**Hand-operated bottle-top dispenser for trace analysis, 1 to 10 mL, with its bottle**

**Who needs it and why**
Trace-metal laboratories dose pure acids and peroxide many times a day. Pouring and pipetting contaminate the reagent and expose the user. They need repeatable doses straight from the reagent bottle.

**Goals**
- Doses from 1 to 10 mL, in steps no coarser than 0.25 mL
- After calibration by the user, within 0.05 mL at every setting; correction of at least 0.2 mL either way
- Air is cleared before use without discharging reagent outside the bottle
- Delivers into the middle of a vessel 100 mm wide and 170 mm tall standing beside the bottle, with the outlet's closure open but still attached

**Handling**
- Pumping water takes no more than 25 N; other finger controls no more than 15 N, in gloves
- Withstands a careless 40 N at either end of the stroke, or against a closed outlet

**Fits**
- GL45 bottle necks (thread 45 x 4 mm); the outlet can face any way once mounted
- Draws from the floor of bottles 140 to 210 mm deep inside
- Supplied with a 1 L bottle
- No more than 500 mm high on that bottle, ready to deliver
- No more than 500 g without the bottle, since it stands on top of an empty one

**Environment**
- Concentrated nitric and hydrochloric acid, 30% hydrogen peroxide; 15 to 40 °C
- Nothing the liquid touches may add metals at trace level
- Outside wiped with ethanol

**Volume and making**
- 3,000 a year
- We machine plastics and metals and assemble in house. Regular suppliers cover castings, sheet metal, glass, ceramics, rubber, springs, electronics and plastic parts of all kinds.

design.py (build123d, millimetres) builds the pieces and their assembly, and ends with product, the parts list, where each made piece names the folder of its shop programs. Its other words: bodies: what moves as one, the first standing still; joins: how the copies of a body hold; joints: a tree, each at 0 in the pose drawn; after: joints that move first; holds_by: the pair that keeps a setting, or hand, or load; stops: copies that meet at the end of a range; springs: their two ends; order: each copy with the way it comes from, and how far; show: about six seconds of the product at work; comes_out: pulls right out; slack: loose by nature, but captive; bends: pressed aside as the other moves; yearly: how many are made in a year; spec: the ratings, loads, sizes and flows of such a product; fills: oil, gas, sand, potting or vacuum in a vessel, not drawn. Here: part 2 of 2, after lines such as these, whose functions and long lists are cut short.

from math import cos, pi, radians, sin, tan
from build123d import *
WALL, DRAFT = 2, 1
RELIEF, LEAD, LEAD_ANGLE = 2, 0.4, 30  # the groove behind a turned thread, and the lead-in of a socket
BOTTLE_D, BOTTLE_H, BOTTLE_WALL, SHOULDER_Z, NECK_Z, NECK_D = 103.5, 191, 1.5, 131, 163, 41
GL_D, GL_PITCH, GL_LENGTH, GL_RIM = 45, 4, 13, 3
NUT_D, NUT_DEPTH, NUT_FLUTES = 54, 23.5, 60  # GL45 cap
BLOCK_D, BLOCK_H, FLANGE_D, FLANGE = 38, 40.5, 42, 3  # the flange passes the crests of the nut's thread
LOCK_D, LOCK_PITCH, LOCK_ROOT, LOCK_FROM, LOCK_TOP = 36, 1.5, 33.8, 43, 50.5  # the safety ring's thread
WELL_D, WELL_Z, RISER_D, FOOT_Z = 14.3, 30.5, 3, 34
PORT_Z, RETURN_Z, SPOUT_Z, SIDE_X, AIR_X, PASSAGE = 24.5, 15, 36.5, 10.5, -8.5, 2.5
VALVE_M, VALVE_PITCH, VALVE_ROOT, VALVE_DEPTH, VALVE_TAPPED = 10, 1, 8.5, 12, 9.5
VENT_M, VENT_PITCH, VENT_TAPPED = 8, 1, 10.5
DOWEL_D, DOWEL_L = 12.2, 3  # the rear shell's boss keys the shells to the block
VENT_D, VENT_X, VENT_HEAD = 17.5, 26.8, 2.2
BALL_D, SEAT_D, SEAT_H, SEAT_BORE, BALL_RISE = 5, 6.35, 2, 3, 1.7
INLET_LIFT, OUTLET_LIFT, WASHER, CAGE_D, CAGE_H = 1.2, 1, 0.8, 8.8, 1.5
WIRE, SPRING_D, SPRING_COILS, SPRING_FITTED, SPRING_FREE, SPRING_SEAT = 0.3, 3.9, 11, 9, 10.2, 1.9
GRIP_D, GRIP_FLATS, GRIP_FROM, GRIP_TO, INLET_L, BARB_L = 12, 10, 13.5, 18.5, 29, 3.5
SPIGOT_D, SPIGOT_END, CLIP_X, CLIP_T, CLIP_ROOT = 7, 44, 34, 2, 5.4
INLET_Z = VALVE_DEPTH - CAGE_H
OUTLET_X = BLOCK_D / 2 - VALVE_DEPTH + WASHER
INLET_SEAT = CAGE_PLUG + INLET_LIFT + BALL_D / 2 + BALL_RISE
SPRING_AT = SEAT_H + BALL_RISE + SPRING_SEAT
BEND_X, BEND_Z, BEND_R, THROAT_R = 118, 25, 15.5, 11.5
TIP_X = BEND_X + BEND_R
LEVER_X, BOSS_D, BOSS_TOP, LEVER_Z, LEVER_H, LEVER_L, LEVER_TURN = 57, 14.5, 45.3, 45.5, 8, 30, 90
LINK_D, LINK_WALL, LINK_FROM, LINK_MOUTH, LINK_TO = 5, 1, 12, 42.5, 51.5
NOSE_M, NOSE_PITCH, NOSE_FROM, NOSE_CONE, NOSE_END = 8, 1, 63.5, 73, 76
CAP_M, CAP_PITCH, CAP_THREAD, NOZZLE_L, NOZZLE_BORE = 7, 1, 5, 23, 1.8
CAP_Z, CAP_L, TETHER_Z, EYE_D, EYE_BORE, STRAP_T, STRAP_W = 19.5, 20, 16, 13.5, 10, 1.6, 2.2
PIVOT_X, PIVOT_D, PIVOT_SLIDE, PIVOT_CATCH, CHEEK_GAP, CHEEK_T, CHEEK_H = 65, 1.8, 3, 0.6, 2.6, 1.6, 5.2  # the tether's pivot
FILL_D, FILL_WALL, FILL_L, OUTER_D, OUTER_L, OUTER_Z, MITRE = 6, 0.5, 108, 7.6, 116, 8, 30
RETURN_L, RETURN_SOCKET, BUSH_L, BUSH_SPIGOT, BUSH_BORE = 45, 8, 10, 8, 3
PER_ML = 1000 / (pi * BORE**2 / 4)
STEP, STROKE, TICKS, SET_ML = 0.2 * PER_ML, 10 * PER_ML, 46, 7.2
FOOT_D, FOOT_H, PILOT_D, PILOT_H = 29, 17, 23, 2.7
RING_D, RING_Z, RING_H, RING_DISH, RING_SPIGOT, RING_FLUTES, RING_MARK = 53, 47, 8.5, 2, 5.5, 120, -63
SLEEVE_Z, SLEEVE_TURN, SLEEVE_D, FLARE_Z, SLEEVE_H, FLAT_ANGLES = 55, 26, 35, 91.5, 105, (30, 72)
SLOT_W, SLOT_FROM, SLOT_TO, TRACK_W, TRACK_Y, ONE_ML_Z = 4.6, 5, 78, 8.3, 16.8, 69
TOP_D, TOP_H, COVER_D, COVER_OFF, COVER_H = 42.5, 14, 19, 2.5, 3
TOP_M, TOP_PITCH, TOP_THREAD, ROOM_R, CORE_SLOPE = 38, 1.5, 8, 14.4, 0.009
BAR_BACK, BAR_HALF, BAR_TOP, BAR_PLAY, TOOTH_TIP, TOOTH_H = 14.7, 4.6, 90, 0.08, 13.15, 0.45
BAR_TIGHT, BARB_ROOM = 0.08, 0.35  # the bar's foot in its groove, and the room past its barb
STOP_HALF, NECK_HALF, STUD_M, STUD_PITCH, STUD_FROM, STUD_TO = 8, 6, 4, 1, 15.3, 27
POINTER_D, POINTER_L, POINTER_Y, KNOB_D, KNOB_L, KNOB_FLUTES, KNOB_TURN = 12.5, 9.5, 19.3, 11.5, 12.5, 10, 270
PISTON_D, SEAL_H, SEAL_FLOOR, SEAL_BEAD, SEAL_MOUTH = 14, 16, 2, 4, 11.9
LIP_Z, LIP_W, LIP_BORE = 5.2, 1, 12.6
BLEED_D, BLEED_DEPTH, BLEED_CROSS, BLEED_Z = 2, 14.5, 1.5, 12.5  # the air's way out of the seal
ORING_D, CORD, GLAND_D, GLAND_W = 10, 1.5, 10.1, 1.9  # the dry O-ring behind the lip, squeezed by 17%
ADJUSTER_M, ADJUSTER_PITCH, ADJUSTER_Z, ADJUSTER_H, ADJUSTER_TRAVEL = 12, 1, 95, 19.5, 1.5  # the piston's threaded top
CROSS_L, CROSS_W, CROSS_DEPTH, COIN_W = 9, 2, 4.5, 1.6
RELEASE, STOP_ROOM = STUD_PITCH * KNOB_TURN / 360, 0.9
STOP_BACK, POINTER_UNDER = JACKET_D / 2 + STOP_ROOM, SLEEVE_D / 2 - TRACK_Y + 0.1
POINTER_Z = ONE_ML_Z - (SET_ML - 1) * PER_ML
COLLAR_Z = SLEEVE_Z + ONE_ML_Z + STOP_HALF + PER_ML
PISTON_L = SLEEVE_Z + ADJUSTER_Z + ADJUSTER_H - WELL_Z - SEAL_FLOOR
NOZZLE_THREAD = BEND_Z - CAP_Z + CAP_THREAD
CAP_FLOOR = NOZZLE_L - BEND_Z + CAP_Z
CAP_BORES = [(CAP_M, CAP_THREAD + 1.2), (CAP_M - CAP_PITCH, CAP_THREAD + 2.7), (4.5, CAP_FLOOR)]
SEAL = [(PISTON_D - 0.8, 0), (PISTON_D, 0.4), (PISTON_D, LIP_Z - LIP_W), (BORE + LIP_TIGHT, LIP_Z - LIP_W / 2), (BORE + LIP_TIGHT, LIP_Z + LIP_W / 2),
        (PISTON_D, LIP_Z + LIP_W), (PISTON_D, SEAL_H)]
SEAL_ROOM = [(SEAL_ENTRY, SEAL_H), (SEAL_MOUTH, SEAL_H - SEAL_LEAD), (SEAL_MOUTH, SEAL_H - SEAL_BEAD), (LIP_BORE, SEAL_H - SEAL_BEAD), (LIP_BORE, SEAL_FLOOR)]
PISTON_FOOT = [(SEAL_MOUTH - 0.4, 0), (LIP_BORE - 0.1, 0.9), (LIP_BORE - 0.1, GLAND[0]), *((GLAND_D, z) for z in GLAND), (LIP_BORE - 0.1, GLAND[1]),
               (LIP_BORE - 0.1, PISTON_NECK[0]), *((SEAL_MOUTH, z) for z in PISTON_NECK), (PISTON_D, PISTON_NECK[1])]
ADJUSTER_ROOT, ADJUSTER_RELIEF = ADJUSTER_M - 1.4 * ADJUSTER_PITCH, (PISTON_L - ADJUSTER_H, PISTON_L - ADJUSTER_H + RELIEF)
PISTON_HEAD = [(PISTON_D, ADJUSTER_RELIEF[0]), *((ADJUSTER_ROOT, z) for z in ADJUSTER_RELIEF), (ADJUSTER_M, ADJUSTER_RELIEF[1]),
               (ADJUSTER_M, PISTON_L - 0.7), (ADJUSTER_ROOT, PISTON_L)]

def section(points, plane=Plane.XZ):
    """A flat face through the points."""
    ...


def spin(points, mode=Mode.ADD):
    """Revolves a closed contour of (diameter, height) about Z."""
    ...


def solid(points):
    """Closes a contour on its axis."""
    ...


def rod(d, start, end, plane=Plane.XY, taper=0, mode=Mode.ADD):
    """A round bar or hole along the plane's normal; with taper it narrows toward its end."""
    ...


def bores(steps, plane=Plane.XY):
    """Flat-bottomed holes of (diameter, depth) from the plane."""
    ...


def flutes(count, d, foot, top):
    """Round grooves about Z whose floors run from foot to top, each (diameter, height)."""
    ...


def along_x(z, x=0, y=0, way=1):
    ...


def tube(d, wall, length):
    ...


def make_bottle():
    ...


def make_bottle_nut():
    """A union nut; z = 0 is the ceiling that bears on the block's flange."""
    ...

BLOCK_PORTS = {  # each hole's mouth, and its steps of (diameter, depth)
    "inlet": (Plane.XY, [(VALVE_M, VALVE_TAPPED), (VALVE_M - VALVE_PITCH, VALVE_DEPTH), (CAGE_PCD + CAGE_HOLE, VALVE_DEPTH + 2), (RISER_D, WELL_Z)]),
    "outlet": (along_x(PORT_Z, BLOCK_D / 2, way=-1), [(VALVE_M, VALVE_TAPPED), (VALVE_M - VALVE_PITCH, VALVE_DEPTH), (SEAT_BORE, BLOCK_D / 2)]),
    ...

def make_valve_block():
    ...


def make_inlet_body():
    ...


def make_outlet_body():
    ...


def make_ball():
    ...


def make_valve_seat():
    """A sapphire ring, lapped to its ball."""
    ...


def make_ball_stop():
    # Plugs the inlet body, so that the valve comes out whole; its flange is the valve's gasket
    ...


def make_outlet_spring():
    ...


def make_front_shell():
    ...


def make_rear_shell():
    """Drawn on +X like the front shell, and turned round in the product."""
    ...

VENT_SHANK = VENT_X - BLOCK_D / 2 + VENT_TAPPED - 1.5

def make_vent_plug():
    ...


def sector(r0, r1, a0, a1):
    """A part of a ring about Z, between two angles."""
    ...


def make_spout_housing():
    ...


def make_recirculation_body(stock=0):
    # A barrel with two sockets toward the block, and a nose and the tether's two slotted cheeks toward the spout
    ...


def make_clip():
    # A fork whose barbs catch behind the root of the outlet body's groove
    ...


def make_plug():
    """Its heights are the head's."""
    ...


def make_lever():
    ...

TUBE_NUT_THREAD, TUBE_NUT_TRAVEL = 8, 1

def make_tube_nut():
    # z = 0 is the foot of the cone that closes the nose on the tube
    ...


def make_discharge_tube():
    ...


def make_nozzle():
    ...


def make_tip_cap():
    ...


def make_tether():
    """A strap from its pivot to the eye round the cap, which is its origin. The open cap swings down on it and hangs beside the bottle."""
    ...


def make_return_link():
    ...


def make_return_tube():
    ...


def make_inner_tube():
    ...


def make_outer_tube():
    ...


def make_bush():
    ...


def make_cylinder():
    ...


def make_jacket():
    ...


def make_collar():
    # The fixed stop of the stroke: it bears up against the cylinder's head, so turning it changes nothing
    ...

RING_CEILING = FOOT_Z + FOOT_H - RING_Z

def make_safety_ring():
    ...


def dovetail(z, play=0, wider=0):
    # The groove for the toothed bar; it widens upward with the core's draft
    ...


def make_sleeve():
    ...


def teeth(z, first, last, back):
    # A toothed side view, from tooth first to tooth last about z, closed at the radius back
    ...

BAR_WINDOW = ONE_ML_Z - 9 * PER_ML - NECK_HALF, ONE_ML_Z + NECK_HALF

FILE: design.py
def make_toothed_bar():
    with BuildPart() as p:
        loft([dovetail(WALL, BAR_PLAY), dovetail(BAR_TOP, BAR_PLAY)])
        loft([dovetail(z, BAR_PLAY, BAR_PLAY + BAR_TIGHT / 2) for z in (WALL, BAR_WINDOW[0])])  # the wedged foot keeps the bar on the sleeve's floor
        split(bisect_by=Plane.XZ.offset(TOOTH_TIP))
        extrude(teeth(ONE_ML_Z, -52, 7, 12), 8, both=True, mode=Mode.SUBTRACT)
        with Locations((0, -BAR_BACK, sum(BAR_WINDOW) / 2)):
            Box(SLOT_W, 6, BAR_WINDOW[1] - BAR_WINDOW[0], mode=Mode.SUBTRACT)
        back, top = BAR_BACK + CORE_SLOPE * (SLOT_TO - WALL), SLOT_TO - BARB_ROOM  # a barb snaps into the end of the slot
        extrude(section([(0.2 - back, top - 2.5), (-back - 0.5, top - 0.5), (-back - 0.5, top), (0.2 - back, top)], Plane.YZ), 1.7, both=True)
    return p.part


def make_stop_block():
    # Its teeth lie in the bar's, its neck in the bar's window, and its top meets the collar
    with BuildPart() as p:
        extrude(teeth(0, -7, 7, STOP_BACK), 4, both=True)
        Box(8, 40, 2 * STOP_HALF, mode=Mode.INTERSECT)
        with BuildSketch(Plane.XZ.offset(STOP_BACK)):
            Rectangle(SLOT_W - 0.2, 2 * NECK_HALF)
        extrude(amount=STUD_FROM - STOP_BACK)
        rod(STUD_M, STUD_FROM, STUD_TO, Plane.XZ)
    return p.part


def make_pointer():
    """z = 0 lies on the track; two lugs run in the slot."""
    r = POINTER_D / 2
    x = r * r / POINTER_L
    with BuildPart() as p:
        with BuildSketch(Plane.XY.offset(POINTER_UNDER)) as s:
            Circle(r)
            Polygon((-POINTER_L - 0.2, 0), (-x, -(r * r - x * x) ** 0.5), (-x, (r * r - x * x) ** 0.5), align=None)
            fillet(s.vertices().sort_by(Axis.X)[0], 0.4)
        extrude(amount=POINTER_Y - TRACK_Y - POINTER_UNDER)
        with BuildSketch():
            Circle(r - 0.3)
            Rectangle(TRACK_W - 0.3, POINTER_D, mode=Mode.INTERSECT)
        extrude(amount=POINTER_UNDER)
        with BuildSketch():
            with Locations((0, -4), (0, 4)):
                Rectangle(SLOT_W - 0.2, 2.4)
        extrude(amount=-1.2)
        bores([(STUD_M + 0.2, POINTER_Y - TRACK_Y)])
    return p.part


KNOB_THREAD = 9.5


def make_knob():
    with BuildPart() as p:
        spin(solid([(KNOB_D, 0), (KNOB_D - 0.2, 1), (9.4, 2), (6.6, KNOB_L - 0.5), (5.8, KNOB_L)]))
        flutes(KNOB_FLUTES, 1.4, (8.4, 3), (5.6, KNOB_L + 1))
        rod(3, KNOB_L - 0.3, KNOB_L, mode=Mode.SUBTRACT)
        bores([(STUD_M, KNOB_THREAD)])
    return p.part


def make_piston_seal():
    # A closed cap that snaps over the piston's foot; the O-ring inside keeps its lip on the bore
    with BuildPart() as p:
        spin(solid(SEAL))
        spin(solid(SEAL_ROOM), Mode.SUBTRACT)
    return p.part


def make_o_ring():
    with BuildPart() as p:
        Torus((ORING_D + CORD) / 2, CORD / 2)
    return p.part


def make_piston():
    # Its threaded top, turned by the cross slot, calibrates the dose
    with BuildPart() as p:
        spin(solid(PISTON_FOOT + PISTON_HEAD))
        bores([(BLEED_D, BLEED_DEPTH)])  # lets the air out as the closed seal goes over the O-ring
        rod(BLEED_CROSS, -PISTON_D / 2, PISTON_D / 2, along_x(BLEED_Z), mode=Mode.SUBTRACT)
        with BuildSketch(Plane.XY.offset(PISTON_L)):
            for turn in (0, 90):
                SlotOverall(CROSS_L, CROSS_W, rotation=turn)
        extrude(amount=-CROSS_DEPTH, mode=Mode.SUBTRACT)
    return p.part


COVER_Z, HUB_Z, COVER_T = TOP_H + 0.2 - COVER_H, -8, 1.5
LEG_R, LEG_T, LEG_BARB, LEG_CREST, LEGS = COVER_D / 2 - 0.05, 1, 0.35, -WALL - 0.3, ((95, 125), (235, 265))  # the cover's two spring legs


def make_piston_seat():
    cover = Plane((-COVER_OFF, 0, 0))
    with BuildPart() as p:
        with BuildSketch(Plane.XZ) as s:
            with BuildLine():
                side = ThreePointArc((TOP_D / 2, 0), (TOP_D / 2 - 0.35, 6), (20, TOP_H - 1))
                dome = RadiusArc((12.5, TOP_H), side @ 1, 40)
                Polyline(dome @ 0, (0, TOP_H), (0, TOP_H - 2.5), (14, TOP_H - 2.5), (TOP_M / 2 - 2, TOP_H - 3), (TOP_M / 2, TOP_THREAD + 0.5), (TOP_M / 2, 0), side @ 0)
            make_face()
            fillet(s.vertices().sort_by_distance((20, TOP_H - 1))[0], 2.5)
        revolve(axis=Axis.Z)
        rod(COVER_D + 4, TOP_H - 2, COVER_Z - WALL, cover, DRAFT)
        rod(ADJUSTER_M + 4.6, COVER_Z, HUB_Z, taper=DRAFT)
        rod(COVER_D, COVER_Z, TOP_H, cover, mode=Mode.SUBTRACT)
        for a, b in LEGS:  # windows in the floor, under which the cover's legs catch
            window = sector(LEG_R - LEG_T - 0.5, COVER_D / 2, a - 2, b + 2)
            extrude(Pos(-COVER_OFF, 0, COVER_Z) * window, WALL, dir=(0, 0, -1), mode=Mode.SUBTRACT)
        rod(ADJUSTER_M, HUB_Z, COVER_Z, mode=Mode.SUBTRACT)
    return p.part


def make_cover():
    """It sits off the piston's axis, so the key under it locks the calibration. A pin in its hole lifts it out."""
    under = COVER_H - COVER_T
    leg = [(LEG_R - LEG_T - 0.1, under), (LEG_R, under), (LEG_R, LEG_CREST + LEG_BARB), (LEG_R + LEG_BARB, LEG_CREST),
           (LEG_R - 0.2, LEG_CREST - 1.1), (LEG_R - LEG_T + 0.1, LEG_CREST - 1.1)]  # ramped both ways
    key_end = SLEEVE_H + COVER_Z - ADJUSTER_Z - ADJUSTER_H + CROSS_DEPTH - ADJUSTER_TRAVEL - 0.3
    with BuildPart() as p:
        spin(solid([(2 * LEG_R, 0), (2 * LEG_R, COVER_H - 0.2), (2 * LEG_R - 0.4, COVER_H)]))
        rod(COVER_D - 2.4, 0, under, taper=DRAFT, mode=Mode.SUBTRACT)
        for a, b in LEGS:
            extrude(sector(LEG_R - 2, LEG_R + 1, a - 8, b + 8), under, dir=(0, 0, 1), mode=Mode.SUBTRACT)
            revolve(Rot(0, 0, a) * section(leg), Axis.Z, b - a)
        with BuildSketch(Plane.XY.offset(under)):
            with Locations((COVER_OFF, 0)):
                Rectangle(CROSS_L - CROSS_W, CROSS_W - 0.1)
        extrude(amount=-under - key_end, taper=0.6)
        rod(1.5, 0, COVER_H, Plane((-1.2, -4.7, 0)), mode=Mode.SUBTRACT)
    return p.part


HEAD = Pos(0, 0, BOTTLE_H)
INLET = HEAD * Pos(0, 0, INLET_Z) * Rot(180, 0, 0)
OUTLET = HEAD * along_x(PORT_Z, OUTLET_X).location
SLEEVE = HEAD * Pos(0, 0, SLEEVE_Z) * Rot(0, 0, SLEEVE_TURN)
SLIDER = SLEEVE * Pos(0, 0, POINTER_Z)
FILL_Z = BOTTLE_H + INLET_Z - GRIP_TO - FILL_L

if __name__ == "__main__":
    ball, seat = make_ball(), make_valve_seat()
    assembly = Compound(children=[
        make_bottle(),  # Bottle-1
        HEAD * Pos(0, 0, FLANGE) * make_bottle_nut(),  # Bottle nut-1
        HEAD * make_valve_block(),  # Valve block-1
        HEAD * Pos(0, 0, INLET_Z) * make_ball_stop(),  # Ball stop-1
        INLET * make_inlet_body(),  # Inlet body-1
        INLET * Pos(0, 0, INLET_SEAT + SEAT_H) * Rot(180, 0, 0) * seat,  # Valve seat-1
        INLET * Pos(0, 0, INLET_SEAT - BALL_RISE) * ball,  # Ball-1
        OUTLET * Pos(0, 0, -WASHER) * tube(9, 2.35, WASHER),  # Washer-1
        OUTLET * make_outlet_body(),  # Outlet body-1
        OUTLET * seat,  # Valve seat-2
        OUTLET * Pos(0, 0, SEAT_H + BALL_RISE) * ball,  # Ball-2
        OUTLET * Pos(0, 0, SPRING_AT) * make_outlet_spring(),  # Outlet spring-1
        HEAD * make_front_shell(),  # Front shell-1
        HEAD * Rot(0, 0, 180) * make_rear_shell(),  # Rear shell-1
        HEAD * along_x(PORT_Z, -VENT_X, way=-1).location * make_vent_plug(),  # Vent plug-1
        HEAD * along_x(RETURN_Z, LINK_FROM).location * make_return_link(),  # Return link-1
        HEAD * Pos(LEVER_X, 0, 0) * make_recirculation_body(),  # Recirculation body-1
        HEAD * along_x(PORT_Z, CLIP_X + 0.1).location * make_clip(),  # Clip-1
        HEAD * Pos(LEVER_X, 0, 0) * make_plug(),  # Plug-1
        HEAD * Pos(LEVER_X, 0, LEVER_Z) * make_lever(),  # Lever-1
        HEAD * along_x(SPOUT_Z, NOSE_CONE).location * make_tube_nut(),  # Tube nut-1
        HEAD * Pos(NOSE_FROM, 0, SPOUT_Z) * Rot(90, 0, 0) * make_discharge_tube(),  # Discharge tube-1
        HEAD * Pos(TIP_X, 0, BEND_Z) * Rot(180, 0, 0) * make_nozzle(),  # Nozzle-1
        HEAD * Pos(TIP_X, 0, CAP_Z) * Rot(180, 0, 0) * make_tip_cap(),  # Tip cap-1
        HEAD * Pos(TIP_X, 0, TETHER_Z) * make_tether(),  # Tether-1
        HEAD * make_spout_housing(),  # Spout housing-1
        HEAD * Pos(SIDE_X, 0, RETURN_SOCKET - RETURN_L) * make_return_tube(),  # Return tube-1
        Pos(0, 0, FILL_Z) * make_inner_tube(),  # Inner tube-1
        Pos(0, 0, FILL_Z) * make_bush(),  # Bush-1
        Pos(0, 0, OUTER_Z) * make_outer_tube(),  # Outer tube-1
        HEAD * Pos(0, 0, FOOT_Z) * make_cylinder(),  # Cylinder-1
        HEAD * Pos(0, 0, FOOT_Z + FOOT_H) * make_jacket(),  # Jacket-1
        HEAD * Pos(0, 0, COLLAR_Z) * make_collar(),  # Collar-1
        HEAD * Pos(0, 0, RING_Z) * make_safety_ring(),  # Safety ring-1
        SLEEVE * make_sleeve(),  # Sleeve-1
        SLEEVE * make_toothed_bar(),  # Toothed bar-1
        SLIDER * make_stop_block(),  # Stop block-1
        SLIDER * Plane.XZ.offset(TRACK_Y).location * make_pointer(),  # Pointer-1
        SLIDER * Plane.XZ.offset(POINTER_Y).location * make_knob(),  # Knob-1
        HEAD * Pos(0, 0, WELL_Z) * make_piston_seal(),  # Piston seal-1
        HEAD * Pos(0, 0, WELL_Z + LIP_Z) * make_o_ring(),  # O-ring-1
        SLEEVE * Pos(0, 0, WELL_Z + SEAL_FLOOR - SLEEVE_Z) * make_piston(),  # Piston-1
        SLEEVE * Pos(0, 0, SLEEVE_H) * make_piston_seat(),  # Piston seat-1
        SLEEVE * Pos(-COVER_OFF, 0, SLEEVE_H + COVER_Z) * make_cover(),  # Cover-1
    ])


def thread(male, d, pitch, start, end, plane=Plane.XY):
    return {"male": male, "d": d, "pitch": pitch, "from": list(plane.offset(start).origin), "to": list(plane.offset(end).origin)}


def made(name, material, finish, *threads, **more):
    return {name: {"folder": name.lower().replace(" ", "_"), "material": material, "finish": finish, **({"threads": list(threads)} if threads else {}), **more}}


def at(place, x=0, y=0, z=0):
    return list((place * Pos(x, y, z)).position)


def put(copy, way, travel):
    return {"put": [copy], "from": way, "travel": travel}


def act(name, joint, grip, place, hold, by, curve):
    return {"act": name, "joint": joint, "from": curve[0][0], "to": curve[-1][0], "grip": grip, "at": place, "hold": hold, "by": by, "curve": curve, "source": "worked"}


GREY, SHELL_GREY, DARK, WHITE, MILKY = "#c3cccb plastic", "#aebbbe plastic", "#7f909f plastic", "white plastic", "#e4ecec plastic"
UP, DOWN, FRONT, BACK = [0, 0, 1], [0, 0, -1], [1, 0, 0], [-1, 0, 0]
OUT = [sin(radians(SLEEVE_TURN)), -cos(radians(SLEEVE_TURN)), 0]
VALVE_THREAD = thread(True, VALVE_M, VALVE_PITCH, 2.2, GRIP_FROM - RELIEF)
LOWEST, HIGHEST = (SET_ML - 10) * PER_ML, (SET_ML - 1) * PER_ML
REACH, FLOOR = FILL_Z + FILL_L - OUTER_Z - OUTER_L, BOTTLE_WALL + OUTER_D / 2 * tan(radians(MITRE)) - OUTER_Z
MOUNT_TURN, CAP_TURN = 360 * (GL_LENGTH - GL_RIM + 1) / GL_PITCH, 360 * CAP_THREAD / CAP_PITCH
CAP_CLEAR, KNOB_CLEAR = 360 * (CAP_FLOOR + 2.5) / CAP_PITCH, 360 * (STUD_TO - POINTER_Y + 0.5) / STUD_PITCH

product = {
    "name": "Bottle-top dispenser for trace analysis, 1 to 10 mL",
    "yearly": 3000,
    "pieces": {
        **made("Bottle", "PFA", "clear", thread(True, GL_D, GL_PITCH, BOTTLE_H - GL_LENGTH, BOTTLE_H - GL_RIM)),
        **made("Bottle nut", "PP", MILKY, thread(False, GL_D, GL_PITCH, -FLANGE - GL_LENGTH, -FLANGE)),
        **made("Valve block", "PTFE", WHITE, thread(True, LOCK_D, LOCK_PITCH, LOCK_FROM, LOCK_TOP),
               *(thread(False, VALVE_M, VALVE_PITCH, 0, VALVE_TAPPED, BLOCK_PORTS[port][0]) for port in ("inlet", "outlet")),
               thread(False, VENT_M, VENT_PITCH, DOWEL_L, VENT_TAPPED, BLOCK_PORTS["vent"][0])),
        **made("Ball stop", "PTFE", WHITE),
        **made("Inlet body", "PCTFE", MILKY, VALVE_THREAD),
        **made("Outlet body", "PCTFE", MILKY, VALVE_THREAD),
        "Valve seat": {"bought": "sapphire check valve seat 6.35 x 3 x 2", "material": "crystal sapphire", "finish": "clear", "grams": 0.2},
        "Ball": {"bought": "sapphire ball 5, grade 25", "material": "crystal sapphire", "finish": "clear", "grams": 0.26},
        "Washer": {"bought": "ptfe washer M4, 4.3 x 9 x 0.8", "material": "PTFE", "finish": WHITE, "grams": 0.1},
        **made("Outlet spring", "tantalum", "tantalum"),
        **made("Front shell", "PP", SHELL_GREY),
        **made("Rear shell", "PP", SHELL_GREY),
        **made("Vent plug", "PP", GREY, thread(True, VENT_M, VENT_PITCH, -VENT_SHANK, -4)),
        **made("Return link", "FEP", "clear", flexible=True),
        **made("Recirculation body", "PFA", MILKY, thread(True, NOSE_M, NOSE_PITCH, NOSE_FROM, NOSE_CONE, along_x(SPOUT_Z, -LEVER_X))),
        **made("Clip", "PP", DARK),
        **made("Plug", "PTFE", WHITE),
        **made("Lever", "PP", DARK),
        **made("Tube nut", "PP", DARK, thread(False, NOSE_M, NOSE_PITCH, -TUBE_NUT_THREAD, TUBE_NUT_TRAVEL)),
        **made("Discharge tube", "FEP", MILKY, flexible=True),
        **made("Nozzle", "ETFE", MILKY, thread(True, CAP_M, CAP_PITCH, NOZZLE_THREAD - CAP_THREAD, NOZZLE_THREAD)),
        **made("Tip cap", "PTFE", WHITE, thread(False, CAP_M, CAP_PITCH, 0, CAP_BORES[0][1])),
        **made("Tether", "PP", WHITE, flexible=True),
        **made("Spout housing", "PP", GREY),
        **made("Return tube", "FEP", "clear", flexible=True),
        **made("Inner tube", "FEP", MILKY, flexible=True),
        **made("Bush", "PTFE", WHITE),
        **made("Outer tube", "FEP", MILKY, flexible=True),
        **made("Cylinder", "PCTFE", MILKY),
        **made("Jacket", "PP", "#59625f plastic"),
        **made("Collar", "PP", GREY),
        **made("Safety ring", "PP", MILKY, thread(False, LOCK_D, LOCK_PITCH, -RING_SPIGOT, RING_CEILING)),
        **made("Sleeve", "PP", GREY, thread(True, TOP_M, TOP_PITCH, SLEEVE_H, SLEEVE_H + TOP_THREAD)),
        **made("Toothed bar", "PP-GF30", "black plastic"),
        **made("Stop block", "PP-GF30", "black plastic", thread(True, STUD_M, STUD_PITCH, POINTER_Y - 1.5, STUD_TO, Plane.XZ)),
        **made("Pointer", "PP", DARK),
        **made("Knob", "PP", "#9fb0c0 plastic", thread(False, STUD_M, STUD_PITCH, 0, KNOB_THREAD)),
        **made("Piston seal", "PFA", MILKY),
        "O-ring": {"bought": f"ORING {ORING_D}x{CORD}", "material": "rubber FKM", "finish": "black rubber"},
        **made("Piston", "ETFE", MILKY, thread(True, ADJUSTER_M, ADJUSTER_PITCH, ADJUSTER_RELIEF[1], PISTON_L)),
        **made("Piston seat", "PP", MILKY, thread(False, TOP_M, TOP_PITCH, 0, TOP_THREAD), thread(False, ADJUSTER_M, ADJUSTER_PITCH, HUB_Z, COVER_Z)),
        **made("Cover", "PP", WHITE),
    },
    "bodies": {
        "bottle": ["Bottle-1"],
        "nut": ["Bottle nut-1"],
        "head": ["Valve block-1", "Ball stop-1", "Inlet body-1", "Valve seat-1", "Washer-1", "Outlet body-1", "Valve seat-2", "Outlet spring-1",
                 "Front shell-1", "Rear shell-1", "Vent plug-1", "Return link-1", "Recirculation body-1", "Clip-1", "Tube nut-1", "Discharge tube-1",
                 "Nozzle-1", "Spout housing-1", "Return tube-1", "Inner tube-1", "Bush-1", "Cylinder-1", "Jacket-1", "Collar-1", "Safety ring-1"],  # the valves, clip and safety ring come off for service
        "plunger": ["Sleeve-1", "Toothed bar-1", "Piston seal-1", "O-ring-1", "Piston-1", "Piston seat-1", "Cover-1"],  # uncovered, the piston turns 0.04 mL a quarter
        "pointer": ["Pointer-1"], "stop": ["Stop block-1"], "knob": ["Knob-1"],
        "plug": ["Plug-1", "Lever-1"], "tether": ["Tether-1"], "cap": ["Tip cap-1"],
        "inlet ball": ["Ball-1"], "outlet ball": ["Ball-2"], "outer tube": ["Outer tube-1"],
    },
    "joins": [
        ["Valve seat-1", "Inlet body-1", "press"], ["Valve seat-2", "Outlet body-1", "press"], ["Rear shell-1", "Front shell-1", "press"],
        ["Return link-1", "Valve block-1", "press"], ["Return link-1", "Recirculation body-1", "press"], ["Outlet body-1", "Recirculation body-1", "press"],
        ["Clip-1", "Outlet body-1", "snap"], ["Lever-1", "Plug-1", "snap"], ["Discharge tube-1", "Recirculation body-1", "press"],
        ["Nozzle-1", "Discharge tube-1", "press"], ["Return tube-1", "Valve block-1", "press"],
        ["Ball stop-1", "Inlet body-1", "press"], ["Cylinder-1", "Valve block-1", "press"], ["Collar-1", "Cylinder-1", "snap"], ["Piston seal-1", "Piston-1", "snap"],
        ["Inner tube-1", "Inlet body-1", "press"], ["Bush-1", "Inner tube-1", "press"],  # stretched over barbs
        ["Toothed bar-1", "Sleeve-1", "snap"], ["Cover-1", "Piston seat-1", "snap"], ["Nozzle-1", "Spout housing-1", "snap"],
    ],

    "joints": [
        {"name": "mount", "type": "screw", "on": "bottle", "moves": "nut", "at": at(HEAD), "axis": UP, "pitch": GL_PITCH, "range": [0, MOUNT_TURN], "comes_out": True},
        {"name": "swivel", "type": "hinge", "on": "nut", "moves": "head", "at": at(HEAD), "axis": UP, "holds_by": ["Bottle nut-1", "Valve block-1"]},
        {"name": "stroke", "type": "turn-slide", "on": "head", "moves": "plunger", "at": at(SLEEVE), "axis": UP, "range": [0, STROKE],
         "after": {"volume": LOWEST}, "holds_by": ["Piston seal-1", "Cylinder-1"]},
        {"name": "volume", "type": "slide", "on": "plunger", "moves": "pointer", "at": at(SLIDER, y=-TRACK_Y), "axis": UP, "range": [LOWEST, HIGHEST],
         "after": {"knob": KNOB_TURN, "release": -RELEASE}, "holds_by": ["Stop block-1", "Toothed bar-1"]},  # clamps only in steps of 0.2 mL
        {"name": "release", "type": "slide", "on": "pointer", "moves": "stop", "at": at(SLIDER, y=-TRACK_Y), "axis": OUT, "range": [-STOP_ROOM, 0],
         "after": {"knob": 360 * STOP_ROOM / STUD_PITCH}, "holds_by": ["Knob-1", "Pointer-1"]},
        {"name": "knob", "type": "screw", "on": "stop", "moves": "knob", "at": at(SLIDER, y=-POINTER_Y), "axis": OUT, "pitch": STUD_PITCH,
         "range": [0, KNOB_CLEAR], "comes_out": True, "holds_by": ["Knob-1", "Pointer-1"]},
        {"name": "lever", "type": "hinge", "on": "head", "moves": "plug", "at": at(HEAD, LEVER_X, 0, PORT_Z), "axis": DOWN, "range": [0, LEVER_TURN],
         "holds_by": ["Plug-1", "Recirculation body-1"]},
        {"name": "hang", "type": "hinge", "on": "head", "moves": "tether", "at": at(HEAD, PIVOT_X, 0, TETHER_Z), "axis": [0, 1, 0], "slack": True,
         "after": {"cap": CAP_CLEAR}},  # its pin also slides in the cheeks' slots
        {"name": "cap", "type": "screw", "on": "tether", "moves": "cap", "at": at(HEAD, TIP_X, 0, CAP_Z), "axis": DOWN, "pitch": CAP_PITCH, "range": [0, CAP_CLEAR],
         "comes_out": True},  # free of the nozzle's thread after five turns, then drawn off, and only then swings
        {"name": "inlet", "type": "slide", "on": "head", "moves": "inlet ball", "at": at(INLET, z=INLET_SEAT - BALL_RISE), "axis": UP, "range": [0, INLET_LIFT], "holds_by": "load"},
        {"name": "outlet", "type": "slide", "on": "head", "moves": "outlet ball", "at": at(OUTLET, z=SEAT_H + BALL_RISE), "axis": FRONT, "range": [0, OUTLET_LIFT], "holds_by": "load"},
        {"name": "reach", "type": "slide", "on": "head", "moves": "outer tube", "at": [0, 0, FILL_Z], "axis": UP, "range": [FLOOR, REACH],
         "holds_by": ["Bush-1", "Outer tube-1"]},  # ends on this bottle's floor; off the bottle it draws out to 235 below the rim and then comes off
    ],
    "stops": [
        {"joint": "mount", "at": 0, "between": ["Valve block-1", "Bottle-1"]},
        {"joint": "stroke.slide", "at": 0, "between": ["Piston seal-1", "Valve block-1"]},
        {"joint": "stroke.slide", "at": STROKE, "between": ["Stop block-1", "Collar-1"]},
        {"joint": "volume", "at": LOWEST, "between": ["Stop block-1", "Toothed bar-1"]},
        {"joint": "volume", "at": HIGHEST, "between": ["Stop block-1", "Toothed bar-1"]},
        {"joint": "release", "at": 0, "between": ["Stop block-1", "Toothed bar-1"]},
        {"joint": "release", "at": -STOP_ROOM, "between": ["Stop block-1", "Jacket-1"]},
        {"joint": "knob", "at": 0, "between": ["Knob-1", "Pointer-1"]},
        {"joint": "lever", "at": 0, "between": ["Lever-1", "Spout housing-1"]},
        {"joint": "lever", "at": LEVER_TURN, "between": ["Lever-1", "Spout housing-1"]},
        {"joint": "cap", "at": 0, "between": ["Tip cap-1", "Nozzle-1"]},
        {"joint": "inlet", "at": 0, "between": ["Ball-1", "Valve seat-1"]},
        {"joint": "inlet", "at": INLET_LIFT, "between": ["Ball-1", "Ball stop-1"]},
        {"joint": "outlet", "at": 0, "between": ["Ball-2", "Valve seat-2"]},
        {"joint": "outlet", "at": OUTLET_LIFT, "between": ["Ball-2", "Outlet body-1"]},
        {"joint": "reach", "at": FLOOR, "between": ["Outer tube-1", "Bottle-1"]},
        {"joint": "reach", "at": REACH, "between": ["Outer tube-1", "Inlet body-1"]},
    ],
    "springs": [{"copy": "Outlet spring-1", "from": ["outlet ball", at(OUTLET, z=SPRING_AT)], "to": ["head", at(OUTLET, z=SPRING_AT + SPRING_FITTED)]}],
    "bends": [["Tether-1", "Tip cap-1"]],
    "order": [
        {"put": ["Bottle-1"]},
        {"group": "dispenser", "steps": [
            {"put": ["Valve block-1"]},
            put("Bottle nut-1", UP, 80),
            {"group": "inlet valve", "steps": [{"put": ["Inlet body-1"]}, put("Valve seat-1", UP, 12), put("Ball-1", UP, 12), put("Ball stop-1", UP, 5)]},
            put("@inlet valve", DOWN, 40),
            put("Washer-1", FRONT, 25),
            {"group": "outlet valve", "steps": [{"put": ["Outlet body-1"]}, put("Outlet spring-1", BACK, 20), put("Ball-2", BACK, 12), put("Valve seat-2", BACK, 8)]},
            put("@outlet valve", FRONT, 25),
            put("Return link-1", FRONT, 20),
            put("Rear shell-1", BACK, 40),
            put("Front shell-1", FRONT, 60),
            put("Vent plug-1", BACK, 20),
            {"group": "spout", "steps": [
                {"put": ["Recirculation body-1"]},
                put("Plug-1", DOWN, 45),
                put("Tube nut-1", FRONT, 15),  # tightened once the tube is in
                {"group": "discharge", "steps": [{"put": ["Discharge tube-1"]}, put("Nozzle-1", DOWN, 20), put("Tip cap-1", DOWN, 25), put("Tether-1", DOWN, 20)]},
                put("@discharge", FRONT, 20)]},
            put("@spout", FRONT, 30),
            put("Clip-1", UP, 25),
            put("Spout housing-1", UP, 50),
            put("Lever-1", UP, 15),
            {"group": "cartridge", "steps": [
                {"put": ["Cylinder-1"]},
                put("Jacket-1", UP, 100),
                put("Safety ring-1", UP, 110),
                {"group": "sleeve", "steps": [
                    {"put": ["Sleeve-1"]},
                    put("Toothed bar-1", UP, 115),
                    {"put": ["Stop block-1"], "path": [[-14.5 * v for v in OUT], [0, 0, 100]]},
                    put("Pointer-1", OUT, 15),
                    put("Knob-1", OUT, 12)]},
                put("@sleeve", UP, 95),
                put("Collar-1", UP, 35),
                {"group": "piston", "steps": [{"put": ["Piston-1"]}, put("O-ring-1", DOWN, 8), put("Piston seal-1", DOWN, 18), put("Piston seat-1", UP, 24)]},
                put("@piston", UP, 145),
                put("Cover-1", UP, 12)]},
            put("@cartridge", UP, 30),
            put("Return tube-1", DOWN, 35),
            {"group": "filling tube", "steps": [{"put": ["Inner tube-1"]}, put("Bush-1", DOWN, 12), put("Outer tube-1", DOWN, 95)]},
            put("@filling tube", DOWN, 35)]},
        put("@dispenser", UP, 195),
    ],
    "show": [
        {"move": {"cap": CAP_CLEAR}, "seconds": 0.8},
        {"move": {"hang": 85, "cap": 0}, "seconds": 0.5},  # off the nozzle, the strap straightens and the cap hangs from it
        {"move": {"knob": KNOB_TURN, "release": -RELEASE}, "seconds": 0.4},
        {"move": {"volume": LOWEST}, "seconds": 0.6},
        {"move": {"knob": 0, "release": 0}, "seconds": 0.4},
        {"move": {"stroke.slide": STROKE, "inlet": INLET_LIFT}, "seconds": 1.5},
        {"move": {"inlet": 0, "outlet": OUTLET_LIFT}, "seconds": 0.1},
        {"move": {"stroke.slide": 0}, "seconds": 1.5},
        {"move": {"outlet": 0, "lever": LEVER_TURN}, "seconds": 0.7},
    ],
    "fills": [{"in": "Bottle-1", "of": "water", "litres": 1}],
    "spec": {
        "size": [194, 104, 365],
        "mates": [["Bottle nut-1", "GL45 cap"], ["Bottle-1", "GL45 neck"]],
        "wetted": ["Bottle-1", "Outer tube-1", "Bush-1", "Inner tube-1", "Inlet body-1", "Valve seat-1", "Ball-1", "Ball stop-1", "Valve block-1", "Cylinder-1",
                   "Piston seal-1", "Washer-1", "Valve seat-2", "Ball-2", "Outlet spring-1", "Outlet body-1", "Recirculation body-1", "Plug-1",
                   "Return link-1", "Return tube-1", "Discharge tube-1", "Nozzle-1", "Tip cap-1"],
        "meets": ["water", "ethanol", "nitric acid", "hydrochloric acid", "hydrogen peroxide"], "range_c": [15, 40], "bar": 1.5,
        "work": [{"drive": "stroke.slide", "by": "hand", "out": "stroke.slide", "travel": STROKE, "newtons": 20}],
        "loads": [{"joint": "stroke.slide", "newtons": 40}, {"in": "Cylinder-1", "bar": 1.5}],
        "flows": [
            {"of": "water", "bar": 0.4, "in": [0, 0, OUTER_Z + 7], "out": at(HEAD, z=PORT_Z), "open": {"inlet": INLET_LIFT}, "shut": {"inlet": 0}},  # suction
            {"of": "water", "bar": 1.5, "in": at(HEAD, z=PORT_Z), "out": at(HEAD, TIP_X, 0, BEND_Z - NOZZLE_L + 2),
             "open": {"outlet": OUTLET_LIFT, "lever": 0}, "shut": {"outlet": OUTLET_LIFT, "lever": LEVER_TURN}},
            {"of": "water", "bar": 1.5, "in": at(HEAD, z=PORT_Z), "out": at(HEAD, SIDE_X, 0, RETURN_SOCKET - RETURN_L + 2),
             "open": {"outlet": OUTLET_LIFT, "lever": LEVER_TURN}, "shut": {"outlet": OUTLET_LIFT, "lever": 0}},
        ],
        "acts": [
            act("set the filling tube", "reach", "Outer tube-1", [OUTER_D / 2, 0, 30], "Inner tube-1", [["Bush-1", "Outer tube-1"]], [[REACH, 8], [REACH - 1, 7], [0, 7]]),
            act("screw cap", "mount", "Bottle nut-1", at(HEAD, NUT_D / 2, 0, -9), "Bottle-1", [["Valve block-1", "Bottle-1"]], [[MOUNT_TURN, 30], [30, 40], [0, 1200]]),
            act("aim the spout", "swivel", "Spout housing-1", at(HEAD, 50, -11, PORT_Z), "Bottle-1",
                [["Bottle nut-1", "Valve block-1"], ["Valve block-1", "Bottle-1"]], [[0, 14], [5, 11], [90, 11]]),
            act("loosen the volume knob", "knob", "Knob-1", at(SLIDER, 4, -POINTER_Y - 7), "Sleeve-1", [["Knob-1", "Pointer-1"]], [[0, 60], [30, 5], [KNOB_TURN, 3]]),
            act("slide the pointer", "volume", "Pointer-1", at(SLIDER, 0, -POINTER_Y + 1, POINTER_D / 2), "Sleeve-1", [["Pointer-1", "Sleeve-1"]], [[0, 0.2], [LOWEST, 0.2]]),
            act("tighten the volume knob", "knob", "Knob-1", at(SLIDER, 4, -POINTER_Y - 7), "Sleeve-1", [["Knob-1", "Pointer-1"]], [[KNOB_TURN, 3], [30, 5], [0, 100]]),
            act("turn the lever to recirculate", "lever", "Lever-1", at(HEAD, LEVER_X + LEVER_L - 3, 1.65, LEVER_Z + 4), "Spout housing-1",
                [["Plug-1", "Recirculation body-1"]], [[0, 6.5], [5, 5], [LEVER_TURN, 5]]),
            act("unscrew the tip cap", "cap", "Tip cap-1", at(HEAD, TIP_X, -3.6, CAP_Z - 15), "Spout housing-1", [["Tip cap-1", "Nozzle-1"]], [[0, 50], [40, 4], [CAP_TURN, 3]]),
            act("draw a dose", "stroke.slide", "Sleeve-1", at(SLEEVE, SLEEVE_D / 2, 0, 40), "Front shell-1",
                [["Piston seal-1", "Cylinder-1"], "suction"], [[0, 15], [2, 12], [STROKE, 12]]),
            act("deliver the dose", "stroke.slide", "Piston seat-1", at(SLEEVE, 12, 0, SLEEVE_H + TOP_H), "Bottle-1",
                [["Piston seal-1", "Cylinder-1"], "back pressure"], [[STROKE, 17], [STROKE - 2, 14], [0, 14]]),
        ],
    },
}
